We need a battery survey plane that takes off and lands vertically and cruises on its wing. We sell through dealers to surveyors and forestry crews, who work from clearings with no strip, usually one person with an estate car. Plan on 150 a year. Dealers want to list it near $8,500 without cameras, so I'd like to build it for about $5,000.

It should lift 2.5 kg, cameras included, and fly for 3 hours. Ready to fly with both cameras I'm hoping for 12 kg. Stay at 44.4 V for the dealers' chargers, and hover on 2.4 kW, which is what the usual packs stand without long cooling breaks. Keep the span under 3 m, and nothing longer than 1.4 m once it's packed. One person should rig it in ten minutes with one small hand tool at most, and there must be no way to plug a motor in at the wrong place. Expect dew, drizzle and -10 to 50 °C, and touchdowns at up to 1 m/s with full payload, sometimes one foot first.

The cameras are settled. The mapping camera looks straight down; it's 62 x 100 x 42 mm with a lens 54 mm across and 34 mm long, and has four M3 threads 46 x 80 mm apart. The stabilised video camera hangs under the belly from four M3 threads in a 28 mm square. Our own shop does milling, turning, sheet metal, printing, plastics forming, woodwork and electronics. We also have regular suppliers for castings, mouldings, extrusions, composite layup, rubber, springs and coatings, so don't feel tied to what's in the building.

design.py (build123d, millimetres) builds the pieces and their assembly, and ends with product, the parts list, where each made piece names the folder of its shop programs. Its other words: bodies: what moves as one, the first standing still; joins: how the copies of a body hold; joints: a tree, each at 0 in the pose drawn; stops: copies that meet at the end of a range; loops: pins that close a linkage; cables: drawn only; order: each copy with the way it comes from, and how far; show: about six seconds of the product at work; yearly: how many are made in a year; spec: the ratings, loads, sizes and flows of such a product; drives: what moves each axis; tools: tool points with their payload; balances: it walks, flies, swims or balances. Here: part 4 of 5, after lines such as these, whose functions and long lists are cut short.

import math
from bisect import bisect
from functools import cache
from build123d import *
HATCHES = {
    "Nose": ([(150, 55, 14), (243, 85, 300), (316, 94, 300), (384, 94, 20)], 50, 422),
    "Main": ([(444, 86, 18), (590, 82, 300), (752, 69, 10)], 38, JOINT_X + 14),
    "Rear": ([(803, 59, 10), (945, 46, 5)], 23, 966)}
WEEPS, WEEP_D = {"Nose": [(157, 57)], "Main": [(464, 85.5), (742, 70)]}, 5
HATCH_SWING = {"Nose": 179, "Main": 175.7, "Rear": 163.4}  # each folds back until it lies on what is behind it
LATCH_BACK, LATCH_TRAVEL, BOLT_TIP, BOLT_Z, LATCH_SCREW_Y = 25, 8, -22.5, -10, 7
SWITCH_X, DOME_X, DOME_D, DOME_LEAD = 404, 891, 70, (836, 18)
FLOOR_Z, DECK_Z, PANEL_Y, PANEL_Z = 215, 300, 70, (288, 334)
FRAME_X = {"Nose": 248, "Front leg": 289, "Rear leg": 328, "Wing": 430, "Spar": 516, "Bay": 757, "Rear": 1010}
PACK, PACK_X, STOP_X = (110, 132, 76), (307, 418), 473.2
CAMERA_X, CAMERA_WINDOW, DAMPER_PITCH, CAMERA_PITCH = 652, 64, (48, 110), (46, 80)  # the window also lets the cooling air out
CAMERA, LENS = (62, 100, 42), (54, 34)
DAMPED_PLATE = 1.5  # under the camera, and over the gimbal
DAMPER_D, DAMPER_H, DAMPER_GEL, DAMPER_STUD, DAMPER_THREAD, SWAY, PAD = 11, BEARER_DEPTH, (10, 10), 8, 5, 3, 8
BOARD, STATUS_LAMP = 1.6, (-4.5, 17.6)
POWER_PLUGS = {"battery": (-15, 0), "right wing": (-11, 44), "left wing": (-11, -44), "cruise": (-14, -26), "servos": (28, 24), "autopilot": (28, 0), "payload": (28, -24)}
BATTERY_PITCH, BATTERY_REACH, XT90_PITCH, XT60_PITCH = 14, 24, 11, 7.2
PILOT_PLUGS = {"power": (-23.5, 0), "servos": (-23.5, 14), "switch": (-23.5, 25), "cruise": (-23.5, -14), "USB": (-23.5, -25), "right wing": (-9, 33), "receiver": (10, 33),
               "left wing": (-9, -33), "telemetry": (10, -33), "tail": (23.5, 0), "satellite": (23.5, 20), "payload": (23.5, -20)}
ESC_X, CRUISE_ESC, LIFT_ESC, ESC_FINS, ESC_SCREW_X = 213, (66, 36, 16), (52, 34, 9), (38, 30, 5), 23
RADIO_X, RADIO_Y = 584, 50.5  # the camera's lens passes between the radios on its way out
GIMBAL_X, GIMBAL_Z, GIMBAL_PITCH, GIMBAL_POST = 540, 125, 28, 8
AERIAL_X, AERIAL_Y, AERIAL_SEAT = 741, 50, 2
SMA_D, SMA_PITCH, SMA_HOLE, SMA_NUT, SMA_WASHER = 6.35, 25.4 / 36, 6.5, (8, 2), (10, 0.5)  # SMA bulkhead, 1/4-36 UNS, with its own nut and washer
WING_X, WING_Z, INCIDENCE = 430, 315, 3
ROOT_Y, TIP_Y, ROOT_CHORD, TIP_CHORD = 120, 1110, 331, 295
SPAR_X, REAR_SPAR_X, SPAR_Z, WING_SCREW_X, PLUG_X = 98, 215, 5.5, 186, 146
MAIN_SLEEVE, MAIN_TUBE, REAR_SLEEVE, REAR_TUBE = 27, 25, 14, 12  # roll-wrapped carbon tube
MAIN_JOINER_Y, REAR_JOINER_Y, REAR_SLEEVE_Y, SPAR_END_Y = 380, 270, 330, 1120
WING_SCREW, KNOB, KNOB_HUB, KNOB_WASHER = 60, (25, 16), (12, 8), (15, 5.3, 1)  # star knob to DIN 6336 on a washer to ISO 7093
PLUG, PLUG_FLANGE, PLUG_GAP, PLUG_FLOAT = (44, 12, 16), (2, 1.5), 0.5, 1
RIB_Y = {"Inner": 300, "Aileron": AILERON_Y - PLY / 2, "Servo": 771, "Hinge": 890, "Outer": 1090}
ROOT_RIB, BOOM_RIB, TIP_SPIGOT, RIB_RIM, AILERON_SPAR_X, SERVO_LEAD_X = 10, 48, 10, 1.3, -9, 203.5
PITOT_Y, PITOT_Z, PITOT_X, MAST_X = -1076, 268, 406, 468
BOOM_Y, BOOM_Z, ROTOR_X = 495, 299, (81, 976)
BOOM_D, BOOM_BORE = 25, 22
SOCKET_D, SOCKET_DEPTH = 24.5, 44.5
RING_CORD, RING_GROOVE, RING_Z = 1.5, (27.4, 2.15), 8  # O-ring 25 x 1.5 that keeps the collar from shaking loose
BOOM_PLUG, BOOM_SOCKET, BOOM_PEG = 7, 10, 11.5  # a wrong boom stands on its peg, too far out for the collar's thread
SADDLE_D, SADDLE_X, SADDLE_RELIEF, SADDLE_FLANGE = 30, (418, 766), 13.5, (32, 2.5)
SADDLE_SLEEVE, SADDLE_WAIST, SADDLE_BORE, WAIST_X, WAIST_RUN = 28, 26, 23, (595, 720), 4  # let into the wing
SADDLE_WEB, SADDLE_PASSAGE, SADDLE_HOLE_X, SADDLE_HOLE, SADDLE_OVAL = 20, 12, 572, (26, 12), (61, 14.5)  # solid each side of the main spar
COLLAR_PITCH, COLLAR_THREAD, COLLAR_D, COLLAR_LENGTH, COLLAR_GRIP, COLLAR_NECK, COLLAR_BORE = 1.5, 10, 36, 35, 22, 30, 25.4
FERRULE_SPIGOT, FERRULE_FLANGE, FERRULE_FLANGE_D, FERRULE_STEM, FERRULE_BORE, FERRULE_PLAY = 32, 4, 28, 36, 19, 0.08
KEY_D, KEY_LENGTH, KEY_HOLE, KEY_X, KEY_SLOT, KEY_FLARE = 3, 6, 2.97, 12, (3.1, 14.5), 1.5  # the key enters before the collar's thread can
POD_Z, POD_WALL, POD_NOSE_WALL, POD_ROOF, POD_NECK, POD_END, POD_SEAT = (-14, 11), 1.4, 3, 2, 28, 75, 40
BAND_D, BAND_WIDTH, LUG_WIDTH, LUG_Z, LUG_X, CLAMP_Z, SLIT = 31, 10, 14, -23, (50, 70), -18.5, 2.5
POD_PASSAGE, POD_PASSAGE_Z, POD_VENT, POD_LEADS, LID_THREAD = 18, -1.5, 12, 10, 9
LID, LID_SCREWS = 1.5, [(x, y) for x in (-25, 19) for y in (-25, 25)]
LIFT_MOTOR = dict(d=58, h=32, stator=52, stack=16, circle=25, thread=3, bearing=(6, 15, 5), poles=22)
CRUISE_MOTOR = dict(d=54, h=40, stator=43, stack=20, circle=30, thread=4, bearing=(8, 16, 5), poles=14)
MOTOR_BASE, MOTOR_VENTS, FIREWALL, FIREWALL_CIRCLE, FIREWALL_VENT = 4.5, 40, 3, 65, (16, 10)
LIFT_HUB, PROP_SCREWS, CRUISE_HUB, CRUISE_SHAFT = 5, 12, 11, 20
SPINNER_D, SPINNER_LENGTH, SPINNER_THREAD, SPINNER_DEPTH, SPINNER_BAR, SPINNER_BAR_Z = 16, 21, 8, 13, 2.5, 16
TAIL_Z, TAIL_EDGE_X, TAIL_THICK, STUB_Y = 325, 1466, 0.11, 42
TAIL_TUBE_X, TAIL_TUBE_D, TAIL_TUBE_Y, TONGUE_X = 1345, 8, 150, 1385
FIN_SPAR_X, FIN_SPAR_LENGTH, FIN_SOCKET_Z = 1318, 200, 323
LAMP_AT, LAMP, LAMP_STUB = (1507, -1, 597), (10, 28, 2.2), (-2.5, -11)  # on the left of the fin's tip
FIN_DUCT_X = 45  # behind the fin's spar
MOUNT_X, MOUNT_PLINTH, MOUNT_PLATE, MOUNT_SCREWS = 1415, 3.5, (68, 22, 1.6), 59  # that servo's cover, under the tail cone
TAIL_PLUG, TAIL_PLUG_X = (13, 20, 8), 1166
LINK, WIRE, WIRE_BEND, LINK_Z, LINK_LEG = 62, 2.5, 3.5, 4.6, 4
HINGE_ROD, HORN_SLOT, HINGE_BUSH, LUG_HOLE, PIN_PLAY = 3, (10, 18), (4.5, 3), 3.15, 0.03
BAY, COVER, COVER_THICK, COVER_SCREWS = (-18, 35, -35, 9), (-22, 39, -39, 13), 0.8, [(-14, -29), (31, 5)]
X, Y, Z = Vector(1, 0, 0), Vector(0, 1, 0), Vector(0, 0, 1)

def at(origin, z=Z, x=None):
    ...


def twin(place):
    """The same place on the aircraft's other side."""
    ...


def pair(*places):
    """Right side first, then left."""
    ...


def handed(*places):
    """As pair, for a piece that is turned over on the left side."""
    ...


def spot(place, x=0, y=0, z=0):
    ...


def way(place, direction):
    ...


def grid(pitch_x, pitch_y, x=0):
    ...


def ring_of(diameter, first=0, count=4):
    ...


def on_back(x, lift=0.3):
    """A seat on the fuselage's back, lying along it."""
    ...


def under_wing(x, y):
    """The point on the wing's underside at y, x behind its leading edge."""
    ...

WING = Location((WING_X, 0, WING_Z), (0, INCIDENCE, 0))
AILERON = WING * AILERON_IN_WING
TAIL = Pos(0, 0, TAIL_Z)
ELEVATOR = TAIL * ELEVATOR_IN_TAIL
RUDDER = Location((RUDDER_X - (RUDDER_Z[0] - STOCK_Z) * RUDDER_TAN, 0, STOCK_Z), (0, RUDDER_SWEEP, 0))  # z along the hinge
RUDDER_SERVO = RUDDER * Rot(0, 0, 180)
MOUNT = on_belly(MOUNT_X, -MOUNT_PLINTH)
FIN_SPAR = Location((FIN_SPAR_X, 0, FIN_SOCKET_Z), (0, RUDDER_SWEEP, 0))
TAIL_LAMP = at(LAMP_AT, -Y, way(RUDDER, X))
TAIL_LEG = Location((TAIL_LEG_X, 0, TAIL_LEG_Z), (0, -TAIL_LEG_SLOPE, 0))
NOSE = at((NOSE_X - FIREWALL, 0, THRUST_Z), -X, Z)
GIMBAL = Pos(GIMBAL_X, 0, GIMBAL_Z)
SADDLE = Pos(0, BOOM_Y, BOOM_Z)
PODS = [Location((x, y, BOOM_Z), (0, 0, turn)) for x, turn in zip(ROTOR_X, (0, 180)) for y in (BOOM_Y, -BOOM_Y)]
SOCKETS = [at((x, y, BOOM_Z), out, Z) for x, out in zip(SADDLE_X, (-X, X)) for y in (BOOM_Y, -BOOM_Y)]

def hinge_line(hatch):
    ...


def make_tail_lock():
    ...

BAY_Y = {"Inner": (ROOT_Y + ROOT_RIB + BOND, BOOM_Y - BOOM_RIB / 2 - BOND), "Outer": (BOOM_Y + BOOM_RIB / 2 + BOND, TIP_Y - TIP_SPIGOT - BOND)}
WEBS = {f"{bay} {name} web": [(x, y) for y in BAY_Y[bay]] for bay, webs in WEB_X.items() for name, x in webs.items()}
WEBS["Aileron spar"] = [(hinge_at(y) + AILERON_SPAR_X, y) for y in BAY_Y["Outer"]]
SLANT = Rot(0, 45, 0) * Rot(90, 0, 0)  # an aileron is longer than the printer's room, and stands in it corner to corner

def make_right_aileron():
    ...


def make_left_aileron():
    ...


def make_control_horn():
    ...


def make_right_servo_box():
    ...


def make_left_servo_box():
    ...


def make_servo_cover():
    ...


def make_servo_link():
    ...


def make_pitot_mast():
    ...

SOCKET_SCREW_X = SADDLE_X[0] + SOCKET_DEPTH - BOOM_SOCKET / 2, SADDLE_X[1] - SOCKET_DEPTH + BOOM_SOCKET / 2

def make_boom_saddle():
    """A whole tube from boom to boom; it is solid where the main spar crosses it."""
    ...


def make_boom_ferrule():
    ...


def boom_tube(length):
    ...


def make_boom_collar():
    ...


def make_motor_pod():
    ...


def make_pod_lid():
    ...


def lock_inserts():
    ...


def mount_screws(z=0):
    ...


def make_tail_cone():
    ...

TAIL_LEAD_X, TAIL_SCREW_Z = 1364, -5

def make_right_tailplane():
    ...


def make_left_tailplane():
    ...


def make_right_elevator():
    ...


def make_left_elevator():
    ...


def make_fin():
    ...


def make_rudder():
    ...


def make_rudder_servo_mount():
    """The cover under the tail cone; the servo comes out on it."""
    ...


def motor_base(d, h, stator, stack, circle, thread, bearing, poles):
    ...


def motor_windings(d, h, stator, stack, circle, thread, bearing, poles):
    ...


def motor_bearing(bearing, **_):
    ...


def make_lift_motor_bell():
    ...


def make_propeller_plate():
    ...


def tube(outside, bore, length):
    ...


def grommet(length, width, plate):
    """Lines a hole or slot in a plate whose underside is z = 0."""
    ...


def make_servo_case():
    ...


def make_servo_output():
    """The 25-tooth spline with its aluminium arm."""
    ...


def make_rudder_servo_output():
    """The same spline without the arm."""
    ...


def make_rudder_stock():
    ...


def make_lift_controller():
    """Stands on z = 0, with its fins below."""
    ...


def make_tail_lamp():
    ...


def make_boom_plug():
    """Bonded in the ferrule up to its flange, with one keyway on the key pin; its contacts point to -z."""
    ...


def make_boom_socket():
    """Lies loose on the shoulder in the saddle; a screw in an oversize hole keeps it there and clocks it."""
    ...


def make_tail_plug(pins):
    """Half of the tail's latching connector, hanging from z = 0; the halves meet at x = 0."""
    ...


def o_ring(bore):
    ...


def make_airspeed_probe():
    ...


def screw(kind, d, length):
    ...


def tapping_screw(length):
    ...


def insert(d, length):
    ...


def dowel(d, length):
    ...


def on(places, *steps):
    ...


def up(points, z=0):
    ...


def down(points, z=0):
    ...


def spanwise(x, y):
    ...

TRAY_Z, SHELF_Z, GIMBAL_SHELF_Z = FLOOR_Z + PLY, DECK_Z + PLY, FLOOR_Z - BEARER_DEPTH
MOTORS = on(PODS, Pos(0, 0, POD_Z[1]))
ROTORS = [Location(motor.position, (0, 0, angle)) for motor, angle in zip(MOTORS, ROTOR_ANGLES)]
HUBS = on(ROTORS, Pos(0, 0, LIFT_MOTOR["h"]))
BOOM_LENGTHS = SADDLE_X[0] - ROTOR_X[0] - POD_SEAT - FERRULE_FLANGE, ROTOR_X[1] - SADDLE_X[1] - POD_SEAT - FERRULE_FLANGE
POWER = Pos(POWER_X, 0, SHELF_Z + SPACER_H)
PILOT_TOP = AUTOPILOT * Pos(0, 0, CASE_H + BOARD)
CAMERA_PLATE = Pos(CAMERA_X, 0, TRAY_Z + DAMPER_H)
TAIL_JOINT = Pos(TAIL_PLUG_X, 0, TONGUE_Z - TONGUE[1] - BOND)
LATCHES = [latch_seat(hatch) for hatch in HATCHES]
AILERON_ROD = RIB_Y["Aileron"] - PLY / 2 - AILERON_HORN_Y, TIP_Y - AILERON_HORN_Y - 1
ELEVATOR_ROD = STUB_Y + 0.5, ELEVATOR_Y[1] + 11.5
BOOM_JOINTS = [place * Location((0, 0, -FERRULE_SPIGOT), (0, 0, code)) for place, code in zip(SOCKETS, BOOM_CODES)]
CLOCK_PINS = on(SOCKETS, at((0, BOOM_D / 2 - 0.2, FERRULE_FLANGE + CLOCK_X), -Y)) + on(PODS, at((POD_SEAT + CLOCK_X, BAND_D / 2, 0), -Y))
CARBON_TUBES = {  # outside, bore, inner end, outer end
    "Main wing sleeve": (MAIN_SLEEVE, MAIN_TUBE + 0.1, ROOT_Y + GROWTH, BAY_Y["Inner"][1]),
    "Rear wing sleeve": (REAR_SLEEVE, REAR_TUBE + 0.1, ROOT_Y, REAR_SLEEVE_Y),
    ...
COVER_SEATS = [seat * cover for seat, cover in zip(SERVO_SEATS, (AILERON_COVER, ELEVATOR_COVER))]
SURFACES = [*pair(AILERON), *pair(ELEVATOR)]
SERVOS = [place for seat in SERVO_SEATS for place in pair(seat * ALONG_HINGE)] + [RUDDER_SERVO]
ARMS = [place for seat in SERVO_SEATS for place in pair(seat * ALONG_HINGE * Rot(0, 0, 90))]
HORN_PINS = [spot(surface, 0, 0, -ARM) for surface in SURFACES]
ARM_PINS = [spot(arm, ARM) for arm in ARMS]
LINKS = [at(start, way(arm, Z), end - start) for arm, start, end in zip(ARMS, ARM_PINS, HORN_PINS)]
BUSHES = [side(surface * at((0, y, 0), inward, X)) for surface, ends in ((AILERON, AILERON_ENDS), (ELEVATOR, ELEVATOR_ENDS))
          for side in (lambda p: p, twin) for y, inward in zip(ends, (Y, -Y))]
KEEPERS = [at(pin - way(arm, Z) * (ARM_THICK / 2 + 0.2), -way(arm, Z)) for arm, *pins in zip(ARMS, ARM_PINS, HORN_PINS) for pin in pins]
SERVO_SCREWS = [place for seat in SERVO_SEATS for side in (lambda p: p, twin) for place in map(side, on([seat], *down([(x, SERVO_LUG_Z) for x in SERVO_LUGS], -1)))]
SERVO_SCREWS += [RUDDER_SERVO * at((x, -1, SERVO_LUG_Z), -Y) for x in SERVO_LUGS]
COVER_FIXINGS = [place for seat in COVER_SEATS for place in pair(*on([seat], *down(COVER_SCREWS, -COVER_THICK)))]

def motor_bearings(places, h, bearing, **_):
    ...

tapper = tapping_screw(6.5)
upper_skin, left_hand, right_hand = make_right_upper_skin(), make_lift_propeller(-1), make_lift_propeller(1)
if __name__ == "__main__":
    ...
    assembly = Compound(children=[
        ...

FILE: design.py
        WING * make_right_servo_box(),  # Right servo box-1
        WING * make_left_servo_box(),  # Left servo box-1
        AILERON * SLANT.inverse() * make_right_aileron(),  # Right aileron-1
        twin(AILERON * SLANT.inverse()) * make_left_aileron(),  # Left aileron-1
        *[place * tube(HINGE_ROD, 0, AILERON_ROD[1] - AILERON_ROD[0]) for place in pair(AILERON * at((0, AILERON_ROD[0], 0), Y, X))],  # Aileron hinge rod
        *[place * make_control_horn() for place in SURFACES],  # Control horn
        *[place * tube(HINGE_BUSH[0], HINGE_ROD + PIN_PLAY, HINGE_BUSH[1]) for place in BUSHES],  # Hinge bush
        *[place * make_servo_case() for place in SERVOS],  # Servo case
        *[place * make_servo_output() for place in ARMS],  # Servo output
        *[place * tapper for place in SERVO_SCREWS],  # Servo screw
        *[place * make_servo_link() for place in LINKS],  # Servo link
        *[place * tube(2 * WIRE, WIRE, 2) for place in KEEPERS],  # Link keeper
        *[place * make_servo_cover() for seat in COVER_SEATS for place in handed(seat * Pos(0, 0, -COVER_THICK / 2))],  # Servo cover
        *[place * tapper for place in COVER_FIXINGS],  # Cover screw

        Location() * make_pitot_mast(),  # Pitot mast-1
        at((MAST_X + 16, PITOT_Y, PITOT_Z), -X) * make_airspeed_probe(),  # Airspeed probe-1
        *[place * make_boom_saddle() for place in pair(SADDLE)],  # Boom saddle
        *[place * make_boom_ferrule() for place in SOCKETS],  # Boom ferrule
        *[place * dowel(KEY_D, KEY_LENGTH) for place in on(SOCKETS, at((SADDLE_SLEEVE / 2, 0, -KEY_X), -X))],  # Key pin
        *[place * dowel(KEY_D, KEY_LENGTH) for place in CLOCK_PINS],  # Clocking pin
        *[place * make_boom_collar() for place in SOCKETS],  # Boom collar
        *[place * o_ring(BOOM_D) for place in on(SOCKETS, Pos(0, 0, RING_Z))],  # Collar ring
        *[place * make_boom_plug() for place in BOOM_JOINTS],  # Boom plug
        *[place * make_boom_socket() for place in BOOM_JOINTS],  # Boom socket
        *[place * screw("ISO7380", 2.5, 6) for x in SOCKET_SCREW_X for place in pair(SADDLE * at((x, 0, -SADDLE_SLEEVE / 2), -Z, X))],  # Boom socket screw
        *[place * boom_tube(BOOM_LENGTHS[0]) for place in on(SOCKETS[:2], Pos(0, 0, FERRULE_FLANGE))],  # Front boom
        *[place * boom_tube(BOOM_LENGTHS[1]) for place in on(SOCKETS[2:], Pos(0, 0, FERRULE_FLANGE))],  # Rear boom
        *[place * make_motor_pod() for place in PODS],  # Motor pod
        *[place * screw("ISO4762", 3, 14) for place in on(PODS, *(at((x, LUG_WIDTH / 2, CLAMP_Z), Y) for x in LUG_X))],  # Clamp screw
        *[place * grommet(POD_LEADS, POD_LEADS, POD_ROOF) for place in on(MOTORS, *up(ring_of(MOTOR_VENTS, 45)[:1], -POD_ROOF))],  # Pod grommet
        *[place * make_pod_lid() for place in on(PODS, Pos(0, 0, POD_Z[0]))],  # Pod lid
        *[place * screw("ISO7380", 2.5, 6) for place in on(PODS, *down(LID_SCREWS, POD_Z[0] - LID))],  # Lid screw
        *[place * make_lift_controller() for place in on(PODS, Pos(0, 0, POD_Z[0]))],  # Lift controller
        *[place * screw("ISO7380", 2.5, 6) for place in on(PODS, *down(ring_of(2 * ESC_SCREW_X, 0, 2), POD_Z[0] - LID))],  # Controller screw
        *[place * motor_base(**LIFT_MOTOR) for place in MOTORS],  # Lift motor base
        *[place * motor_windings(**LIFT_MOTOR) for place in MOTORS],  # Lift motor stator
        *[place * motor_bearing(**LIFT_MOTOR) for place in motor_bearings(MOTORS, **LIFT_MOTOR)],  # Lift motor bearing
        *[place * make_lift_motor_bell() for place in ROTORS],  # Lift motor bell
        *[place * screw("ISO4762", 3, 6) for place in on(MOTORS, *down(ring_of(LIFT_MOTOR["circle"]), -POD_ROOF))],  # Lift motor screw
        *[place * right_hand for place in (HUBS[0], HUBS[3])],  # Anticlockwise propeller
        *[place * left_hand for place in (HUBS[1], HUBS[2])],  # Clockwise propeller
        *[place * make_propeller_plate() for place in on(HUBS, Pos(0, 0, LIFT_HUB))],  # Propeller plate
        *[place * screw("ISO7380", 3, 10) for place in on(HUBS, *up(ring_of(PROP_SCREWS, 0, 2), LIFT_HUB + LID))],  # Propeller screw
        Location() * make_tail_cone(),  # Tail cone-1
        Location() * make_tail_lock(),  # Tail lock-1
        *[place * insert(3, 4) for place in lock_inserts()],  # Lock insert
        *[place * screw("ISO4762", 3, 8) for place in on(lock_inserts(), Pos(0, 0, 4))],  # Lock screw
        TAIL_JOINT * make_tail_plug(True),  # Tail plug-1
        TAIL_JOINT * make_tail_plug(False),  # Tail socket-1
        at((TAIL_TUBE_X, -TAIL_TUBE_Y, TAIL_Z), Y) * tube(TAIL_TUBE_D, TAIL_TUBE_D - 2, 2 * TAIL_TUBE_Y),  # Tail cross tube-1
        TAIL * make_right_tailplane(),  # Right tailplane-1
        TAIL * make_left_tailplane(),  # Left tailplane-1
        *[place * tapper for place in pair(TAIL * at((TONGUE_X, STUB_Y + 8, TAIL_SCREW_Z), -Z))],  # Tailplane screw
        SURFACES[2] * make_right_elevator(),  # Right elevator-1
        SURFACES[3] * make_left_elevator(),  # Left elevator-1
        *[place * tube(HINGE_ROD, 0, ELEVATOR_ROD[1] - ELEVATOR_ROD[0]) for place in pair(at((ELEVATOR.position.X, ELEVATOR_ROD[0], TAIL_Z), Y))],  # Elevator hinge rod
        FIN_SPAR * tube(TAIL_TUBE_D, TAIL_TUBE_D - 2, FIN_SPAR_LENGTH),  # Fin spar-1
        Location() * make_fin(),  # Fin-1
        TAIL_LAMP * make_tail_lamp(),  # Tail lamp-1
        RUDDER * make_rudder(),  # Rudder-1
        RUDDER_SERVO * make_rudder_stock(),  # Rudder stock-1
        RUDDER_SERVO * make_rudder_servo_output(),  # Rudder servo output-1
        Location() * make_rudder_servo_mount(),  # Rudder servo mount-1
        *[place * tapping_screw(9.5) for place in mount_screws(MOUNT_PLATE[2])],  # Mount screw
    ])


# ---------------------------------------------------------------- the product

def one(*names):
    return [f"{name}-1" for name in names]


def nth(k, *names):
    return [f"{name}-{k}" for name in names]


def some(name, last, first=1):
    return [f"{name}-{k}" for k in range(first, last + 1)]


def lot(name, k, size):
    """The k-th set of size copies."""
    return some(name, k * size, (k - 1) * size + 1)


def xyz(vector):
    return [round(v, 4) + 0.0 for v in vector]


def thread(d, pitch, start, end, male=False):
    return {"male": male, "d": d, "pitch": pitch, "from": xyz(start), "to": xyz(end)}


def tapped(d, pitch, points, z0, z1):
    return [thread(d, pitch, (x, y, z0), (x, y, z1)) for x, y in points]


def made(material, finish, *names):
    return {name: {"folder": name.lower().replace(" ", "_"), "material": material, "finish": finish} for name in names}


def standard(size, *names):
    return {name: {"bought": size, "finish": "blackened steel"} if size.startswith("ISO") else {"bought": size} for name in names}


def unit(name, finish, material, grams, **more):
    return {"bought": name, "finish": finish, "material": material, "grams": grams, **more}


def carbon(outside, bore, length):
    name = f"carbon fibre tube {outside:g} x {bore:g} x {length:.0f}" if bore else f"carbon fibre rod {outside:g} x {length:.0f}"
    return unit(name, "#17181a paint", "carbon fibre", round(1.55e-3 * math.pi / 4 * (outside ** 2 - bore ** 2) * length))


GREY, WHITE, BLACK, INSIDE, SILVER = "#cfd3db paint", "white plastic", "black plastic", "#3a3b3e plastic", "aluminium"
ANODISED, MOTOR_BLACK, DARK = "black anodised", "#141416 paint", "#1b1c1f paint"
LIFT, CRUISE = "brushless outrunner motor 5216 200 KV 12S 1.7 kW", "brushless outrunner motor 4320 220 KV 12S 1.5 kW"
SERVO, CAMERA_GIMBAL = "wing servo 30 x 10 x 30, 7.4 V, 0.7 N m, steel gears", "camera gimbal with a brushless motor on each of three axes, 12 V 6 W"
HINGE, LATCH = "pinned nylon hinge 36 x 16", "sprung slide latch 30 x 20"
ROOT_SOCKET = "wing connector socket on two floating bushes, guide holes along one edge, 4 x 40 A and 10 signal contacts"
BOOM_CONNECTOR, TAIL_CONNECTOR = "keyed blind-mate plug and floating socket with coding peg, 2 x 45 A and 2 signal contacts", "latching plug and socket, 12 x 3 A"
SIDES, CORNERS = ("Right", "Left"), ("front right", "front left", "rear right", "rear left")
CONTROLS = ("right aileron", "left aileron", "right elevator", "left elevator")
FLAT_RIBS = [f"{name} rib" for name in RIB_Y]
SERVO_RATING = 0.25, 0.7, 500


def both(*names):
    return [f"{side} {name}" for name in names for side in SIDES]


pieces = {
    **made("ASA", GREY, *both("front shell", "rear shell", "upper skin", "lower skin", "inner skin")),
    **made("ASA", WHITE, *WEBS),
    **made("PA12", GREY, "Nose hatch", "Main hatch", "Rear hatch", "Nose rim", "Main rim", "Rear rim", "Tail cone", "Fin", "Rudder",
           "Rudder servo mount", "Boom rib", *both("root fairing", "wing tip", "aileron", "tailplane", "elevator")),
    **made("PA12", BLACK, "Leg block", "Tail leg block", "Air scoop", "Pitot mast", "Tail lock", "Autopilot case", "Autopilot cover"),
    **made("PA12", INSIDE, "Nose ring", "Joint ring", "Tail ring", "Nose keel", "Main keel", "Rear keel", "Spine strip", "Root rib", *both("servo box")),
    **made("plywood", "birch", *(f"{name} frame" for name in FRAME_X), "Battery tray", "Battery stop", "Payload tray", "Power shelf", "Avionics shelf", "Side panel",
           "Tray bearer", "Gimbal shelf", *FLAT_RIBS),
    **made("aluminium 7075-T6", DARK, "Front leg", "Tail leg"),
    **made("aluminium 6061-T6", ANODISED, "Firewall", "Motor pod", "Pod lid", "Propeller plate", "Boom collar", "Camera plate", "Gimbal plate", "Spinner nut"),
    **made("aluminium 6061-T6", SILVER, "Boom ferrule", "Control horn"),
    **made("aluminium 6061-T6", GREY, "Boom saddle", "Servo cover"),
    **made("stainless steel 304", "stainless steel", "Servo link"),
    **made("FR4", "#15301e plastic", "Power board", "Autopilot board"),
    # The wing screws and the tail's lock screws are undone for transport, and go in dry.
    # Every other screw that goes into metal or into an insert, and the spinner nut, takes medium thread locker; it isn't listed as a join
    **standard("TAPPING 2.2x9.5", "Mount screw", "Root socket screw"),
    **standard("TAPPING 2.2x6.5", "Deck hinge screw", "Hatch hinge screw", "Latch screw", "Autopilot screw", "Servo screw", "Cover screw", "Tailplane screw"),
    **standard("ISO4762 M3x8", "Gimbal screw", "Firewall screw", "Lock screw"),
    **standard("ISO4762 M3x5", "Damper screw"),
    **standard("ISO4762 M3x6", "Lift motor screw"),
    **standard("ISO4762 M3x14", "Clamp screw"),
    **standard("ISO4762 M4x8", "Cruise motor screw"),
    **standard("ISO7380 M2.5x6", "Lid screw", "Controller screw", "Boom socket screw"),
    **standard("ISO7380 M3x6", "Camera screw"),
    **standard("ISO7380 M3x10", "Propeller screw"),
    **standard("ISO7380 M3x14", "Board screw"),
    **standard("ISO7380 M4x12", "Leg screw"),
    **standard("ISO10511 M3", "Board nut", "Damper nut"),
    **standard("ISO2338 3x6", "Key pin", "Clocking pin"),
    **standard("INSERT M3x4", "Firewall insert", "Lock insert"),
    **standard("INSERT M4x8", "Leg insert"),
    **standard("INSERT M5x8", "Root insert"),
    **standard("ORING 25x1.5", "Collar ring"),
    **standard("ORING 5x1.5", "Wing screw ring"),
    **{f"{hatch} seal": unit("self-adhesive soft EPDM foam strip 3 x 3, 3 kPa at a third of squeeze", "black foam", "foam", 1) for hatch in WEEPS},
    "Hinge bush": unit("polymer plain bush 3 x 4.5 x 3", "dark grey plastic", "PA6", 0.1),
    "Rudder stock": unit("aluminium servo shaft, 25-tooth socket to 6 mm hexagon", SILVER, "aluminium", 3),
    **{f"{bay} nose strip": unit(f"ABS tube 7 x 5 x {y1 - y0:.0f}", WHITE, "ABS", round(0.02 * (y1 - y0))) for bay, (y0, y1) in BAY_Y.items()},
    "Board spacer": unit("aluminium round spacer M3 x 5 plain outside 6", SILVER, "aluminium", 0.3),
    "Wing screw": unit("star knob 25, M5x60 stud, DIN 6336", BLACK, "stainless steel", 16, threads=[thread(5, 0.8, (0, 0, -35), (0, 0, -WING_SCREW), True)]),
    "Wing screw washer": unit("large or penny washer ISO7093 M5, 15 x 1, zinc steel", "zinc steel", "zinc steel", 1.2),
    "Link keeper": unit("push-on retaining clip for 2.5 mm wire", WHITE, "PA6", 0.1),
    "Firewall grommet": unit("oval rubber cable bush 16 x 10", "black rubber", "rubber", 0.3),
    "Pod grommet": unit("rubber cable bush 10", "black rubber", "rubber", 0.2),
    "Dome grommet": unit("rubber cable bush 6", "black rubber", "rubber", 0.1),
    **{name: carbon(outside, bore, y1 - y0) for name, (outside, bore, y0, y1) in CARBON_TUBES.items()},
    "Front boom": carbon(BOOM_D, BOOM_BORE, BOOM_LENGTHS[0]),
    "Rear boom": carbon(BOOM_D, BOOM_BORE, BOOM_LENGTHS[1]),
    "Tail cross tube": carbon(TAIL_TUBE_D, TAIL_TUBE_D - 2, 2 * TAIL_TUBE_Y),
    "Fin spar": carbon(TAIL_TUBE_D, TAIL_TUBE_D - 2, FIN_SPAR_LENGTH),
    "Aileron hinge rod": carbon(HINGE_ROD, 0, AILERON_ROD[1] - AILERON_ROD[0]),
    "Elevator hinge rod": carbon(HINGE_ROD, 0, ELEVATOR_ROD[1] - ELEVATOR_ROD[0]),
    "Lift motor base": unit(LIFT, MOTOR_BLACK, "aluminium", 30, threads=tapped(3, 0.5, ring_of(LIFT_MOTOR["circle"]), 0, MOTOR_BASE)),
    "Lift motor stator": unit(LIFT, "copper", "steel", 129),
    "Lift motor bearing": unit(LIFT, "steel", "steel", 4),
    "Lift motor bell": unit(LIFT, MOTOR_BLACK, "steel", 70, threads=tapped(3, 0.5, ring_of(PROP_SCREWS, 0, 2), LIFT_MOTOR["h"], LIFT_MOTOR["h"] - 3.8)),
    "Cruise motor base": unit(CRUISE, MOTOR_BLACK, "aluminium", 30, threads=tapped(4, 0.7, ring_of(CRUISE_MOTOR["circle"]), 0, MOTOR_BASE)),
    "Cruise motor stator": unit(CRUISE, "copper", "steel", 150),
    "Cruise motor bearing": unit(CRUISE, "steel", "steel", 4),
    "Cruise motor bell": unit(CRUISE, MOTOR_BLACK, "steel", 115, threads=[
        thread(SPINNER_THREAD, 1.25, (0, 0, CRUISE_MOTOR["h"] + 6), (0, 0, CRUISE_MOTOR["h"] + CRUISE_SHAFT), True)]),
    "Anticlockwise propeller": unit("carbon propeller 20 x 6.5 CCW", "#262b36 paint", "carbon fibre", 42),
    "Clockwise propeller": unit("carbon propeller 20 x 6.5 CW", "#262b36 paint", "carbon fibre", 42),
    "Cruise propeller": unit("glass-filled nylon propeller 17 x 10", "#aaa99f plastic", "PA6-GF30", 60),
    "Lift controller": unit("brushless motor controller 12S 60 A, sealed, with heat sink", DARK, "aluminium", 45, threads=tapped(2.5, 0.45, ring_of(2 * ESC_SCREW_X, 0, 2), 0, 6)),
    "Cruise controller": unit("brushless motor controller 12S 80 A", DARK, "aluminium", 75),
    "Servo case": unit(SERVO, DARK, "aluminium", 21),
    "Servo output": unit(SERVO, SILVER, "aluminium", 2),
    "Rudder servo output": unit(SERVO, "steel", "steel", 1),
    "Battery pack": unit("lithium-ion battery pack 6S 22.2 V 25 Ah with protection and thermistor", "#26456e plastic", "lithium cells", 2200),
    "Battery strap": unit("hook-and-loop strap 20 x 480", "black fabric", "fabric", 9, flexible=True),
    "Damping pad": unit("self-adhesive soft polyurethane foam pad 8 x 8 x 8, 0.3 N/mm", "dark grey foam", "foam", 0.1),
    "Damper": unit("silicone gel vibration mount 11 x 17 M3, stud and tapped hole, 2.4 N/mm", "#3d6fb4 rubber", "silicone", 3, threads=[
        thread(3, 0.5, (0, 0, 0), (0, 0, -DAMPER_STUD), True), thread(3, 0.5, (0, 0, DAMPER_H), (0, 0, DAMPER_H - DAMPER_THREAD))]),
    "Mapping camera": unit("mapping camera 24 MP APS-C with 35 mm lens, 12 V 4 W", DARK, "aluminium", 420, threads=tapped(3, 0.5, grid(*CAMERA_PITCH), 0, 6)),
    "Gimbal base": unit(CAMERA_GIMBAL, DARK, "aluminium", 110, threads=tapped(3, 0.5, grid(GIMBAL_PITCH, GIMBAL_PITCH), FLOOR_Z - GIMBAL_Z, FLOOR_Z - GIMBAL_Z - 8)),
    "Gimbal yoke": unit(CAMERA_GIMBAL, DARK, "aluminium", 80),
    "Gimbal arm": unit(CAMERA_GIMBAL, DARK, "aluminium", 65),
    "Gimbal camera": unit(CAMERA_GIMBAL, DARK, "aluminium", 150),
    "Receiver": unit("radio control receiver 5 V", BLACK, "ABS", 10),
    "Telemetry radio": unit("telemetry radio 900 MHz 5 V 1 W", DARK, "aluminium", 40),
    "Video link": unit("video transmitter 1.4 GHz 12 V 8 W", DARK, "aluminium", 75),
    "Aerial socket": unit("SMA bulkhead socket", "brass", "brass", 4, threads=[
        thread(SMA_D, SMA_PITCH, (0, 0, 0), (0, 0, 10), True), thread(SMA_D, SMA_PITCH, (0, 0, -AERIAL_SEAT), (0, 0, -AERIAL_SEAT - 6), True)]),
    "Aerial nut": unit("SMA bulkhead nut 1/4-36 UNS, 8 across flats", "brass", "brass", 0.4, threads=[thread(SMA_D, SMA_PITCH, (0, 0, 0), (0, 0, SMA_NUT[1]))]),
    "Aerial washer": unit("SMA bulkhead washer 10 x 6.5 x 0.5", "brass", "brass", 0.2),
    "Telemetry aerial": unit("rod aerial 900 MHz with SMA plug", BLACK, "TPU", 18, threads=[thread(SMA_D, SMA_PITCH, (0, 0, 0), (0, 0, -7))]),
    "Video aerial": unit("kneed rod aerial 1.4 GHz with SMA plug", BLACK, "TPU", 14, threads=[thread(SMA_D, SMA_PITCH, (0, 0, 0), (0, 0, -7))]),
    "Satellite dome": unit("satellite receiver with compass 5 V", "#16171b plastic", "ABS", 45),
    "Safety switch": unit("momentary lit push button for arming 3.3 V", WHITE, "ABS", 4),
    "Tail lamp": unit("LED position lamp 28 x 10, 7.4 V 0.5 W", "#33353a plastic", "PC", 1),
    "Airspeed probe": unit("pitot-static probe with pressure sensor 5 V", DARK, "aluminium", 14),
    "Root socket": unit(ROOT_SOCKET, BLACK, "PA6-GF30", 14),
    "Float bush": unit(ROOT_SOCKET, "stainless steel", "stainless steel", 0.3),
    "Root plug": unit("wing connector plug with two guide pins along one edge, 4 x 40 A and 10 signal contacts", BLACK, "PA6-GF30", 15),
    "Boom plug": unit(BOOM_CONNECTOR, BLACK, "PA6", 6),
    "Boom socket": unit(BOOM_CONNECTOR, BLACK, "PA6", 5),
    "Tail plug": unit(TAIL_CONNECTOR, BLACK, "PA6", 2.5),
    "Tail socket": unit(TAIL_CONNECTOR, BLACK, "PA6", 2),
    "Fixed hinge leaf": unit(HINGE, WHITE, "PA6", 0.7),
    "Hatch hinge leaf": unit(HINGE, WHITE, "PA6", 0.5),
    "Latch body": unit(LATCH, BLACK, "PA6", 3),
    "Latch bolt": unit(LATCH, DARK, "aluminium", 1),
}
pieces["Boom saddle"]["threads"] = [thread(SADDLE_D, COLLAR_PITCH, (x, 0, 0), (x + way_in * (COLLAR_THREAD + 1), 0, 0), True) for x, way_in in zip(SADDLE_X, (1, -1))]
pieces["Boom saddle"]["threads"] += [thread(2.5, 0.45, (x, 0, -SADDLE_SLEEVE / 2), (x, 0, -SOCKET_D / 2)) for x in SOCKET_SCREW_X]
pieces["Boom collar"]["threads"] = [thread(SADDLE_D, COLLAR_PITCH, (0, 0, -COLLAR_THREAD), (0, 0, 0))]


def hinge(name, parent, place, axis=Z, **more):
    return {"name": name, "type": "hinge", "on": parent, "moves": name, "at": xyz(place.position), "axis": xyz(way(place, axis)), **more}


def drive(joint, fixed, moving, rated, peak, speed):
    return {"joint": joint, "by": [fixed, moving], "rated": rated, "peak": peak, "speed": speed}


bodies, joints, drives, loops, stops = {"airframe": one("Right front shell")}, [], [], [], []
PROPELLERS = ["Anticlockwise propeller-1", "Clockwise propeller-1", "Clockwise propeller-2", "Anticlockwise propeller-2"]
for k, corner in enumerate(CORNERS, 1):
    name = f"{corner} rotor"
    bodies[name] = [*nth(k, "Lift motor bell", "Propeller plate"), PROPELLERS[k - 1], *lot("Propeller screw", k, 2)]
    joints.append(hinge(name, "airframe", ROTORS[k - 1]))
    drives.append(drive(name, *nth(k, "Lift motor stator", "Lift motor bell"), 1.1, 1.7, 42000))
bodies["cruise propeller"] = one("Cruise motor bell", "Cruise propeller", "Spinner nut")
joints.append(hinge("cruise propeller", "airframe", NOSE))
drives.append(drive("cruise propeller", *one("Cruise motor stator", "Cruise motor bell"), 0.8, 1.5, 48000))

# Arm, link and horn form a parallelogram: each surface turns as its servo does
for k, (name, throw) in enumerate(zip(CONTROLS, (20, 20, 25, 25)), 1):
    arm, axis = ARMS[k - 1], way(ARMS[k - 1], Z) * (-1 if name.startswith("left") else 1)
    bodies[name] = [f"{name.capitalize()}-1", f"Control horn-{k}", *lot("Hinge bush", k, 2)]
    bodies[f"{name} servo"] = [f"Servo output-{k}"]
    bodies[f"{name} link"] = [f"Servo link-{k}", *lot("Link keeper", k, 2)]
    joints += [hinge(f"{name} servo", "airframe", at(arm.position, axis), range=[-throw, throw]),
               hinge(f"{name} link", f"{name} servo", at(ARM_PINS[k - 1], axis)),
               hinge(name, "airframe", at(SURFACES[k - 1].position, axis))]
    loops.append({"between": [f"{name} link", name], "at": xyz(HORN_PINS[k - 1]), "axis": xyz(axis)})
    drives.append(drive(f"{name} servo", *nth(k, "Servo case", "Servo output"), *SERVO_RATING))
bodies["rudder"] = one("Rudder", "Rudder stock", "Rudder servo output")
joints.append(hinge("rudder", "airframe", RUDDER, range=[-25, 25]))
drives.append(drive("rudder", "Servo case-5", "Rudder servo output-1", *SERVO_RATING))

GIMBAL_PARTS = one("Gimbal base", "Gimbal yoke", "Gimbal arm", "Gimbal camera")
for k, (name, parent, axis, span) in enumerate((("pan", "airframe", Z, [-160, 160]), ("roll", "gimbal pan", X, [-30, 30]), ("tilt", "gimbal roll", Y, [-90, 25]))):
    bodies[f"gimbal {name}"] = [GIMBAL_PARTS[k + 1]]
    joints.append(hinge(f"gimbal {name}", parent, GIMBAL, axis, range=span))
    drives.append(drive(f"gimbal {name}", *GIMBAL_PARTS[k:k + 2], 0.06, 0.12, 180))

HATCH_RESTS = {"Nose": ["Nose hatch-1", "Latch bolt-2"], "Main": ["Main hatch-1", "Satellite dome-1"], "Rear": ["Satellite dome-1", "Right rear shell-1"]}
for k, hatch in enumerate(HATCHES, 1):
    lid, latch = f"{hatch.lower()} hatch", f"{hatch.lower()} latch"
    bodies[lid] = [f"{hatch} hatch-1", f"Latch body-{k}", *lot("Hatch hinge leaf", k, 2), *lot("Hatch hinge screw", k, 4), *lot("Latch screw", k, 2)]
    bodies[latch] = [f"Latch bolt-{k}"]
    joints += [hinge(lid, "airframe", hinge_line(hatch), Y, range=[0, HATCH_SWING[hatch]], after={latch: LATCH_TRAVEL}, holds_by="hand"),
               {**hinge(latch, lid, LATCHES[k - 1], X, range=[0, LATCH_TRAVEL]), "type": "slide"}]
    stops += [{"joint": lid, "at": 0, "between": one(f"{hatch} hatch", f"{hatch} rim")},
              {"joint": lid, "at": HATCH_SWING[hatch], "between": HATCH_RESTS[hatch]},
              *({"joint": latch, "at": end, "between": nth(k, "Latch bolt", "Latch body")} for end in (0, LATCH_TRAVEL))]
bodies["rear hatch"] += one("Satellite dome", "Dome grommet")


def join(how, copies, hosts):
    return [[copy, host, how] for copy in copies for host in hosts]


def join_each(how, copies, hosts):
    return [[copy, host, how] for copy, host in zip(copies, hosts)]


FRONT_SHELLS, REAR_SHELLS, PANELS = one(*both("front shell")), one(*both("rear shell")), some("Side panel", 2)
CENTRE_SLEEVES, BOOMS = one("Main centre sleeve", "Rear centre sleeve"), some("Front boom", 2) + some("Rear boom", 2)
INNER_WEBS, OUTER_WEBS = ([name for name, ends in WEBS.items() if ends[0][1] == y0] for y0, _ in BAY_Y.values())
joins = [
    *join_each("glue", [FRONT_SHELLS[0], REAR_SHELLS[0]], [FRONT_SHELLS[1], REAR_SHELLS[1]]),
    *join("glue", one("Nose ring", "Air scoop", "Leg block", "Nose rim", "Main rim", "Joint ring", "Nose frame", "Wing frame", "Spar frame", "Bay frame", "Nose keel", "Main keel"), FRONT_SHELLS),
    *join("glue", one("Joint ring", "Rear rim", "Rear frame", "Tail leg block", "Tail ring", "Rear keel", "Spine strip"), REAR_SHELLS),
    *join_each("glue", one("Nose keel", "Main keel", "Main keel", "Rear keel", "Spine strip"), one("Nose frame", "Wing frame", "Spar frame", "Rear frame", "Rear frame")),
    *join("glue", one("Front leg frame", "Rear leg frame"), FRONT_SHELLS + one("Leg block", "Battery tray")),
    *join("glue", some("Tray bearer", 2), one("Spar frame", "Bay frame", "Payload tray", "Gimbal shelf")),
    *join("glue", one("Battery tray"), one("Nose frame", "Wing frame", "Spar frame", "Leg block", "Battery stop", "Cruise controller")),
    *join("glue", one("Payload tray"), one("Spar frame", "Bay frame", "Telemetry radio", "Video link")),
    *join("glue", PANELS, one("Wing frame", "Bay frame", "Power shelf", "Avionics shelf") + CENTRE_SLEEVES),
    *join("glue", CENTRE_SLEEVES, FRONT_SHELLS),
    *join("glue", some("Damping pad", 4), one("Avionics shelf", "Autopilot case")),
    *join_each("glue", one("Nose seal", "Main seal") + some("Wing screw washer", 2), one("Nose rim", "Main rim") + PANELS),
    *join_each("glue", one("Receiver", "Autopilot cover", "Safety switch", "Satellite dome"), one("Avionics shelf", "Autopilot board", "Nose rim", "Rear hatch")),
    *join("press", some("Firewall insert", 4), one("Nose ring")),
    *join("press", some("Leg insert", 4), one("Leg block")),
    *join("press", some("Leg insert", 6, 5), one("Tail leg block")),
    *join("press", some("Lock insert", 2), one("Tail cone")),
    *join_each("tie", some("Battery strap", 2), some("Battery pack", 2)),
    *join("tie", some("Battery strap", 2), one("Battery tray")),
    *join("glue", one("Fin spar"), one("Tail cone", "Fin")),
    *join("glue", one("Fin", "Tail cross tube", "Tail plug"), one("Tail cone")),
    *join_each("glue", one("Rudder stock", "Tail lamp", "Pitot mast", "Airspeed probe"), one("Rudder", "Fin", "Left lower skin", "Pitot mast")),
    *join("press", one("Rudder stock"), one("Rudder servo output")),
    *join_each("glue", some("Hinge bush", 8), [surface for surface in one(*both("aileron", "elevator")) for _ in range(2)]),
    *join_each("glue", some("Control horn", 4), one(*both("aileron", "elevator"))),
    *join_each("glue", some("Elevator hinge rod", 2), one(*both("tailplane"))),
    *join_each("clamp", some("Link keeper", 8), [link for link in some("Servo link", 4) for _ in range(2)]),
    *join_each("glue", some("Boom ferrule", 4), BOOMS),
    *join_each("glue", some("Boom plug", 4), some("Boom ferrule", 4)),
    *join_each("press", some("Key pin", 4) + some("Clocking pin", 8), some("Boom ferrule", 4) * 2 + some("Motor pod", 4)),
    *join_each("clamp", some("Motor pod", 4), BOOMS),
    *join_each("glue", [*some("Pod grommet", 4), *one("Firewall grommet", "Dome grommet")], [*some("Motor pod", 4), *one("Firewall", "Rear hatch")])]
for k, side in enumerate(SIDES, 1):
    upper, lower, inner, fairing = one(f"{side} upper skin", f"{side} lower skin", f"{side} inner skin", f"{side} root fairing")
    joins += [
        *join("glue", [fairing], [FRONT_SHELLS[k - 1], *CENTRE_SLEEVES]),
        *join("glue", nth(k, "Root rib", "Inner rib", "Boom rib", "Inner nose strip", *INNER_WEBS), [upper, inner]),
        *join("glue", [*nth(k, "Boom rib", *FLAT_RIBS[1:], "Outer nose strip", *OUTER_WEBS), f"{side} wing tip-1"], [upper, lower]),
        *join("glue", [upper], [lower, inner]),
        *join("glue", nth(k, "Inner nose strip", *INNER_WEBS), nth(k, "Root rib", "Inner rib")),
        *join("glue", nth(k, "Outer nose strip", *OUTER_WEBS), nth(k, *FLAT_RIBS[1:])),
        *join("glue", nth(k, "Main spar"), nth(k, "Main wing sleeve", "Boom rib", "Boom saddle")),
        *join("glue", nth(k, "Rear wing sleeve"), nth(k, "Root rib", "Rear spar")),
        *join_each("glue", [f"{side} servo box-1", *nth(k, "Root plug", "Boom saddle", "Aileron hinge rod")], nth(k, "Servo rib", "Root rib", "Boom rib", "Aileron rib")),
        *join("press", nth(k, "Root insert"), nth(k, "Root rib"))]


def put(copies, side=None, travel=30, **more):
    step = {"put": [copies] if isinstance(copies, str) else copies, **more}
    return step if side is None else {**step, "from": xyz(side), "travel": travel}


def by_way(copies, *moves, **more):
    return put(copies, path=[xyz(move) for move in moves], **more)


def group(name, *steps):
    return {"group": name, "steps": list(steps)}


def motor_parts(kind, k):
    return [*nth(k, f"{kind} motor base", f"{kind} motor stator", f"{kind} motor bell"), *lot(f"{kind} motor bearing", k, 2)]


def linkage_steps(k):
    """The link and its keepers on a servo's arm and its horn."""
    axis = way(ARMS[k - 1], Z)
    return [put(f"Servo link-{k}", axis, 7), put(lot("Link keeper", k, 2), -axis, 5)]


def servo_steps(k):
    below, cover = -way(SURFACES[k - 1], Z), -way(pair(COVER_SEATS[(k - 1) // 2])[(k - 1) % 2], Z)
    return [put(nth(k, "Servo case", "Servo output"), below), put(lot("Servo screw", k, 2), below), put(f"Servo cover-{k}", below),
            put(lot("Cover screw", k, 2), cover), *linkage_steps(k)]


def bush_steps(k):
    return [put(f"Hinge bush-{n}", -way(BUSHES[n - 1], Z), 5) for n in (2 * k - 1, 2 * k)]


def wing_steps(k):
    side, out, top, aileron_axis = SIDES[k - 1], Y * (3 - 2 * k), way(WING, Z), way(ARMS[k - 1], Z)
    return [
        put(f"Root rib-{k}"), put(f"Root insert-{k}", -out), put(f"Root plug-{k}", -out), put(nth(k, "Main wing sleeve", "Rear wing sleeve"), out),
        put(f"Inner rib-{k}", out, 200), put(nth(k, "Main spar", "Rear spar"), out, 120), put(f"Boom rib-{k}", out, 670),
        put(f"Boom saddle-{k}", -Z, 40), put(f"Boom socket-{k}", -X, 50), put(f"Boom socket-{k + 2}", X, 50), put([f"Boom socket screw-{n}" for n in (k, k + 2)], -Z),
        *(put(f"{name} rib-{k}", out, SPAR_END_Y + 10 - RIB_Y[name]) for name in list(RIB_Y)[1:]),
        put(nth(k, *WEBS), top, 45), put(nth(k, "Inner nose strip", "Outer nose strip"), -way(WING, X)), put(f"{side} servo box-1", -top),
        put(one(f"{side} lower skin", f"{side} inner skin"), -top, 50), put(f"{side} upper skin-1", top, 50),
        group(f"{side.lower()} aileron", put(f"{side} aileron-1"), *bush_steps(k)), put(f"@{side.lower()} aileron", way(SURFACES[k - 1], X)),
        put(f"Aileron hinge rod-{k}", aileron_axis, 460), put(f"Control horn-{k}", -top), put(f"{side} wing tip-1", out, 40),
        *servo_steps(k), *[put("Pitot mast-1", -Z), put("Airspeed probe-1", -X, 50)] * (side == "Left")]


def boom_steps(k):
    out, across = way(SOCKETS[k - 1], Z), way(PODS[k - 1], Y)
    return [
        put(f"Boom ferrule-{k}"), put(f"Key pin-{k}", Z), put(f"Boom plug-{k}", -out), put(BOOMS[k - 1], out, 50), put(f"Clocking pin-{k}", across),
        group(f"collar {k}", put(f"Boom collar-{k}"), put(f"Collar ring-{k}", -out)), put(f"@collar {k}", out, 320),
        put(f"Motor pod-{k}", out, 50), put(f"Clocking pin-{k + 4}", across), put(f"Pod grommet-{k}", -Z, 40),
        put(lot("Clamp screw", k, 2), across), put(motor_parts("Lift", k), Z), put(lot("Lift motor screw", k, 4), -Z, 45),
        group(f"lid {k}", put(f"Pod lid-{k}"), put(f"Lift controller-{k}", Z), put(lot("Controller screw", k, 2), -Z)), put(f"@lid {k}", -Z), put(lot("Lid screw", k, 4), -Z)]


def tailplane_steps(k):
    side, out = SIDES[k - 1], Y * (3 - 2 * k)
    return [put(f"{side} tailplane-1"), group(f"{side.lower()} elevator", put(f"{side} elevator-1"), *bush_steps(k + 2)), put(f"@{side.lower()} elevator", X, 60),
            put(f"Elevator hinge rod-{k}", -out, 320), put(f"Control horn-{k + 2}", -Z), *servo_steps(k + 2)]


def fairing_steps(k):
    side, out = SIDES[k - 1], Y * (3 - 2 * k)
    return [group(f"{side.lower()} fairing", put(f"{side} root fairing-1"), put(f"Wing screw ring-{k}", -out)), put(f"@{side.lower()} fairing", out, 60),
            put([f"Root socket-{k}", *lot("Float bush", k, 2)], out), put(lot("Root socket screw", k, 2), out)]


def hatch_steps(k, hatch):
    seat, lid = LATCHES[k - 1], f"{hatch.lower()} lid"
    tipped = way(seat * Rot(0, -30, 0), X)
    return [
        group(lid, put(f"{hatch} hatch-1"),
              by_way(nth(k, "Latch body", "Latch bolt"), tipped * 22, way(seat, Z) * 30, turn={"at": xyz(spot(seat, -15)), "axis": [0, 1, 0], "angle": -30}),
              put(lot("Latch screw", k, 2), way(seat, Z)), *[put("Dome grommet-1", -Z)] * (hatch == "Rear")),
        by_way(f"@{lid}", way(seat * Rot(0, -13, 0), X) * 5, Z * 60, turn={"at": xyz(spot(seat, BOLT_TIP + 2, 0, BOLT_Z)), "axis": [0, 1, 0], "angle": -3}),
        *(put(nth(n, "Fixed hinge leaf", "Hatch hinge leaf"), Z) for n in (2 * k - 1, 2 * k)),
        put(lot("Deck hinge screw", k, 4) + lot("Hatch hinge screw", k, 4), Z)]


RUDDER_AXIS = way(RUDDER, Z)
CAMERA_WAY_X = (spanwise(SPAR_X + MAIN_SLEEVE / 2, 0).position.X + spanwise(REAR_SPAR_X - REAR_SLEEVE / 2, 0).position.X) / 2  # between the two sleeves
order = [
    put("Right front shell-1"), put("Right rear shell-1", X),
    put(one("Nose ring", "Air scoop", "Nose rim", "Main rim", "Joint ring", "Rear rim", "Tail leg block", "Tail ring"), -Y, 130),
    group("rear skeleton", put("Rear frame-1"), put("Rear keel-1", -Z), put("Spine strip-1", Z)), put("@rear skeleton", -Y, 130),
    group("skeleton",
          put("Battery tray-1"), put("Wing frame-1", -X, 300), put("Nose frame-1", -X, 100), put("Spar frame-1", -Z, 100), put(one("Battery stop", "Cruise controller"), Z),
          put(one("Front leg frame", "Rear leg frame"), -Z, 100), put("Leg block-1", -Z, 40),
          put(some("Tray bearer", 2), X), put("Bay frame-1", X), put("Payload tray-1", Z, 130), put("Gimbal shelf-1", -Z),
          put(one("Telemetry radio", "Video link"), Z), put(some("Damper", 8), Z), put(some("Damper nut", 8) + some("Aerial socket", 2), -Z),
          put(some("Aerial washer", 2), Z), put(some("Aerial nut", 2), Z), put("Gimbal plate-1", Z), put(some("Damper screw", 8, 5), Z), put(one("Nose keel", "Main keel"), -Z),
          put("Side panel-1", Y, 60), put(one("Power shelf", "Avionics shelf"), -Y, 200), put("Side panel-2", -Y, 60), put("Wing screw washer-1", -Y), put("Wing screw washer-2", Y),
          put(some("Board screw", 4), -Z, 20), put(some("Board spacer", 4), Z), put("Power board-1", Z, 50), put(some("Board nut", 4), Z),
          put(some("Damping pad", 4) + one("Receiver"), Z), put("Autopilot case-1", Z), put("Autopilot board-1", Z), put(some("Autopilot screw", 4), Z), put("Autopilot cover-1", Z)),
    put("@skeleton", -Y, 240), put("Left front shell-1", -Y, 130), put("Left rear shell-1", -Y, 130),
    put(some("Leg insert", 4), -Z), put(some("Leg insert", 6, 5), -way(TAIL_LEG, Z)), put(some("Firewall insert", 4), -X),
    put("Front leg-1", -Z), put(some("Leg screw", 4), -Z), put("Tail leg-1", -Z), put(some("Leg screw", 6, 5), -way(TAIL_LEG, Z)),
    put(GIMBAL_PARTS, -Z, 45), put(some("Gimbal screw", 4), Z, 170), put(one("Telemetry aerial", "Video aerial"), -Z, 42),
    *fairing_steps(1), *fairing_steps(2), put(CENTRE_SLEEVES, Y, 260),
    group("camera", put("Camera plate-1"), put("Mapping camera-1", Z, 50), put(some("Camera screw", 4), -Z)),
    by_way("@camera", Z * 20, X * (CAMERA_WAY_X - CAMERA_X), Z * 170),  # it goes in and out with the wing screws off
    put(some("Damper screw", 4), Z, 160),
    group("cruise drive", put("Firewall-1"), put("Firewall grommet-1", X), put(motor_parts("Cruise", 1), -X), put(some("Cruise motor screw", 4), X)),
    put("@cruise drive", -X), put(some("Firewall screw", 4), -X, 70),
    put(one("Main joiner", "Rear joiner"), Y, 520),
    group("right wing", *wing_steps(1)), put("@right wing", Y, 320), by_way("Wing screw-1", -Y * 62, Z * 80),
    group("left wing", *wing_steps(2)), put("@left wing", -Y, 320), by_way("Wing screw-2", Y * 62, Z * 80),
    *(step for k, corner in enumerate(CORNERS, 1) for step in (group(f"{corner} boom", *boom_steps(k)), put(f"@{corner} boom", way(SOCKETS[k - 1], Z), 50))),

    group("tail",
          put("Tail cone-1"), put("Lock insert-1", Z), put("Lock insert-2", -Z),
          put(one("Tail plug", "Tail socket"), -X, 80),  # the socket hangs on the fuselage's loom, and is pushed on just before the tail goes in
          group("rudder", put("Rudder-1"), put("Rudder stock-1", -RUDDER_AXIS)), put("@rudder", RUDDER_AXIS), put("Fin spar-1", RUDDER_AXIS, 50), put("Fin-1", RUDDER_AXIS, 300),
          group("rudder drive", put("Rudder servo mount-1"), put(["Servo case-5", "Rudder servo output-1"], Y), put(lot("Servo screw", 5, 2), Y)),
          put("@rudder drive", -RUDDER_AXIS, 60), put(some("Mount screw", 2), way(MOUNT, Z)),
          put("Tail lamp-1", -Y), put("Tail cross tube-1", Y, 210),
          group("right tail", *tailplane_steps(1)), put("@right tail", Y, 120), group("left tail", *tailplane_steps(2)), put("@left tail", -Y, 120),
          put(some("Tailplane screw", 2), -Z)),
    put("@tail", X, 90), put("Tail lock-1", Z), put("Lock screw-1", Z), put("Lock screw-2", -Z, 40),
    by_way("Battery pack-2", X * (PACK_X[0] - PACK_X[1]), Z * 160), put("Battery strap-2", in_place="threaded"),
    put("Battery pack-1", Z, 160), put("Battery strap-1", in_place="threaded"),
    put("Safety switch-1", way(on_back(SWITCH_X), Z)), put(one("Nose seal", "Main seal"), Z),
    *(step for k, hatch in enumerate(HATCHES, 1) for step in hatch_steps(k, hatch)), put("Satellite dome-1", Z),
    put(PROPELLERS, Z), put(some("Propeller plate", 4), Z), put(some("Propeller screw", 8), Z), put("Cruise propeller-1", -X), put("Spinner nut-1", -X)]


# ---------------------------------------------------------------- wiring
#
# 44.4 V: two 6S packs in series. At 15.4 kg: 54 A in hover, 11 A in cruise, 90 A in transition; the autopilot holds bursts to 150 A.
#   Each pack has its own protection. Their 8 mm anti-spark plug (150 A, 300 A in bursts) is the hard disconnect.
#   Through the power board's shunts to an XT90 for each wing (27 A in hover, 74 A at most; 10 AWG to the root connector, 14 AWG on to each
#   60 A lift controller, 37 A at most through its boom's 45 A plug) and an XT60 for the 80 A cruise controller (12 AWG, 38 A at most).
#   Three phase leads join each controller to its motor. Each converter on the power board has a 2 A fuse.
#   Wings and booms mate blind as they go home; the tail parts at a plug, with slack to draw it out.
# 7.4 V, 5 A: a converter on the power board feeds the autopilot's servo rail: five servos, 0.9 A each when stalled, and the tail lamp.
# 12 V, 3 A: a converter on the power board feeds the gimbal's three drivers, the mapping camera and the video link.
# 5 V, 3 A: a converter on the power board feeds the autopilot, and through its resettable fuses receiver, telemetry radio, satellite dome and airspeed probe.
# Signals: the autopilot sends one pulse line to each controller and servo, through the root looms and the tail leads; it reads pack
#   voltage and current from the power board. The controllers commutate without sensors and brake electrically; servos and gimbal have
#   their own magnetic encoders. The five motors' pulses pass a buffer that is off until the processor arms it; on the ground the
#   safety button arms and disarms, and in flight it isn't read. The autopilot aims the gimbal by a serial line, fires the mapping
#   camera and logs its exposure contact. A screened video lead runs from the gimbal's base to the video link.
# The looms run along the side panels, and leave the camera's way out free. They reach autopilot, camera and gimbal in free bows, which let these sway.
# Both boards have a conformal coat.
# The small plugs at packs, servos, controllers, cameras and radios, and the clips along the looms, aren't drawn

RED, NEGATIVE, SIGNAL, PHASE = "#b3201c plastic", "black rubber", "#8a8d93 plastic", "#1f3f8f plastic"
POLES, LOOM_Y, DROP_X = ((1, RED), (-1, NEGATIVE)), PANEL_Y - 5, 550


def lead(d, finish, *corners, on_hatch=0):
    """A cable in straight runs, bent to 3.5 diameters at its corners; the first on_hatch corners move with the rear hatch."""
    points = [Vector(corner) for corner in corners]
    runs = [b - a for a, b in zip(points, points[1:])]
    heads = [run.normalized() for run in runs]
    through = [(0, points[0], heads[0])]
    for k, (a, b) in enumerate(zip(heads, heads[1:]), 1):
        reach = max(3.5 * d * math.tan(math.radians(a.get_angle(b)) / 2), d)
        through += [(k, points[k] - a * reach, a), (k, points[k] + b * reach, b)]
    through.append((len(runs), points[-1], heads[-1]))
    return {"d": d, "finish": finish, "through": [["rear hatch" if k < on_hatch else "airframe", xyz(point), xyz(head)] for k, point, head in through]}


def cores(d, finishes, *corners):
    """Thin cores side by side along one way."""
    steps = [Vector(1, 1, 1) * (0.6 * d * (k - (len(finishes) - 1) / 2)) for k in range(len(finishes))]
    return [lead(d, finish, *(Vector(corner) + step for corner in corners)) for finish, step in zip(finishes, steps)]


def servo_lead(*corners):
    return cores(1.1, (RED, SIGNAL, NEGATIVE), *corners)


def power_plug(name, dx=0, dy=0, height=16):
    x, y = POWER_PLUGS[name]
    return spot(POWER, x + dx, y + dy, BOARD + height)


def pilot_plug(name, dy=0):
    x, y = PILOT_PLUGS[name]
    return spot(PILOT_TOP, x, y + dy, 4.2)


def rise(point, z):
    """From a point straight up or down to a height."""
    point = Vector(point)
    return point, Vector(point.X, point.Y, z)


def fall(point, z):
    return rise(point, z)[::-1]


def wing_leads(side):
    """From the boards through one wing's root connector to its two lift controllers and its servo."""
    name = ("right wing", "left wing")[side < 0]

    def wing(x, y, z=SPAR_Z):
        return spot(WING, x, side * y, z)

    def boom(x, y, z):
        return x, side * (BOOM_Y + y), BOOM_Z + z

    def to_root(x, lean, z):
        """Down the inside of the side panel and out through its window."""
        return (wing(x, 0).X + lean, side * LOOM_Y, z), wing(x, LOOM_Y), wing(x, ROOT_Y - PLUG[1])
    outboard = ROOT_Y + PLUG[1]
    leads = [lead(4, SIGNAL, *rise(pilot_plug(name), 340), (660, side * LOOM_Y, 340), *to_root(PLUG_X, 4, 342))]
    for pole, finish in POLES:
        leads.append(lead(5, finish, *rise(power_plug(name, XT90_PITCH / 2 * pole), 349 + 3 * pole), (510, side * LOOM_Y, 349 + 3 * pole), *to_root(PLUG_X + 13.5 * pole, -12, 349 + 3 * pole)))
    for out, end, pod_x in zip((-1, 1), SADDLE_X, ROTOR_X):
        socket, plug, controller = end - out * SOCKET_DEPTH, end - out * (FERRULE_SPIGOT - BOOM_PLUG), pod_x - out * LIFT_ESC[0] / 2
        for pole, finish in POLES:
            x, drop = PLUG_X + 13.5 * pole + 3.5 * out, 7 * out + 2 * pole
            leads += [lead(3.5, finish, wing(x, outboard), wing(x, 320), boom(SADDLE_HOLE_X + drop, -55, 23.5), boom(SADDLE_HOLE_X + drop, 2 * pole, 23.5),
                           boom(SADDLE_HOLE_X + drop, 2 * pole, -1.5), boom(socket, 2 * pole, -1.5)),
                      lead(3.5, finish, boom(plug, 2.5 * pole, -4), boom(controller, 2.5 * pole, -7.5))]
        leads += [lead(2, SIGNAL, wing(PLUG_X + 2 * out, outboard, 3), wing(PLUG_X + 2 * out, 320, 3), boom(SADDLE_HOLE_X + 1.5 * out, -55, 21), boom(SADDLE_HOLE_X + 1.5 * out, 0, 21),
                       boom(SADDLE_HOLE_X + 1.5 * out, 0, -4.6), boom(socket, 0, -4.6)),
                  lead(2, SIGNAL, boom(plug, 0, 3), boom(controller, 5.8, -6))]
    servo = spot(SERVOS[side < 0], 8, 0, -33.5)
    leads += servo_lead(wing(PLUG_X, outboard, 9), wing(PLUG_X, 320, 9), wing(PLUG_X + 16, 440, 13), wing(PLUG_X + 16, 530, 13), wing(155, 575, 8), wing(190, 625, 6),
                        wing(200, 700, 4), wing(SERVO_LEAD_X, 745, 0.5), servo)
    if side < 0:  # through a window in the main web, under the sleeve and through the nose web
        mast, run, spar_gap = under_wing(MAST_X - WING_X, PITOT_Y), MAST_X - WING_X, -10.1
        leads.append(lead(2.4, SIGNAL, wing(PLUG_X - 3, outboard, 0), wing(PLUG_X - 3, 165, 0), wing(120, 190, -2), wing(105, 203, spar_gap), wing(88, 220, spar_gap),
                          wing(70, 255, 0), wing(run + 4, 290, 4), wing(run, 450, 7), wing(run, 540, 7), wing(run, 950, 3),
                          (mast.X, PITOT_Y + 40, 317), *fall((mast.X, PITOT_Y, PITOT_Z + 5), 317)))
    return leads


def phase_leads():
    hole, slot = ring_of(MOTOR_VENTS, 45)[:2]
    leads = [lead(3.5, PHASE, *(spot(pod, hole[0] + x, hole[1] + y, z) for z in (POD_Z[0] + LIFT_ESC[2], POD_Z[1] + 6))) for pod in PODS for x, y in ring_of(4.2, 45, 3)]
    for step in (-2.6, 0, 2.6):
        stator = spot(NOSE, slot[0] + step, slot[1] + step, 9.5)
        leads.append(lead(3.5, PHASE, (ESC_X - CRUISE_ESC[0] / 2, 2 * step, TRAY_Z + 6), (150, 2 * step, TRAY_Z + 6), stator + X * 45, stator))
    return leads


def tail_leads():
    """One loom to the tail's socket; from its plug, three cores to each servo and two to the lamp."""
    length, _, height = TAIL_PLUG

    def aft(y):
        return [spot(TAIL_JOINT, length + run, y, -height / 2) for run in (0, 14)]
    socket = spot(TAIL_JOINT, -length, 0, -height / 2)
    leads = [lead(4, SIGNAL, *rise(pilot_plug("tail"), 339), (790, 0, 330), (950, -8, 305), (1030, 0, 305), (1055, 0, 250), (1110, 0, 255), socket - X * 40, socket),
             *servo_lead(*aft(0), (1260, 0, 325), (1290, 0, 282), (1325, 0, 308), spot(RUDDER_SERVO, 45, -2.5, -26), spot(RUDDER_SERVO, 23, -2.5, -26))]  # with slack to draw the servo out
    for k, side in enumerate((1, -1), 2):
        servo = spot(SERVOS[k], 8, 0, -33.5)
        leads += servo_lead(*aft(6 * side), (1245, 13 * side, 302), (1300, 13 * side, 302), (1345, 3 * side, 305), (TAIL_LEAD_X, 3 * side, TAIL_Z),
                            (TAIL_LEAD_X, side * (TAIL_TUBE_Y - 2), TAIL_Z), servo - Y * (10 * side), servo)
    lamp = spot(TAIL_LAMP, *LAMP_STUB, -1)
    return leads + cores(0.9, (RED, NEGATIVE), *aft(3), (1245, 13, 306), (1300, 13, 306), (1350, 0, 309), *(spot(FIN_SPAR, FIN_DUCT_X, 0, z) for z in (0, 225)),
                         lamp - X * 70, lamp - X * 2)


def nose_run(y, z, end_y):
    """Along the left wall, through the slot in the wing frame, to the cruise controller."""
    return (452, -90, z + 57), (452, -90, z), (410, -90, z), (300, y, z - 6), (243, y + 10, z - 8), *fall((222, end_y, TRAY_Z + CRUISE_ESC[2]), z - 8)


PACK_TOP, DOME_RIM = TRAY_Z + PACK[2], spot(on_back(DOME_X), -math.sqrt((DOME_D / 2) ** 2 - DOME_LEAD[1] ** 2), DOME_LEAD[1], 6)
BATTERY_PLUG = power_plug("battery", -BATTERY_REACH, 0, 7)
GIMBAL_LEADS = [fall((GIMBAL_X + x, y, GIMBAL_Z + 52), 252) for x, y in ring_of(3.8, 90, 3)]  # video, serial line, supply
LINK_FRONT, CAMERA_TOP = RADIO_X - 28, CAMERA_PLATE.position.Z + DAMPED_PLATE + CAMERA[2]
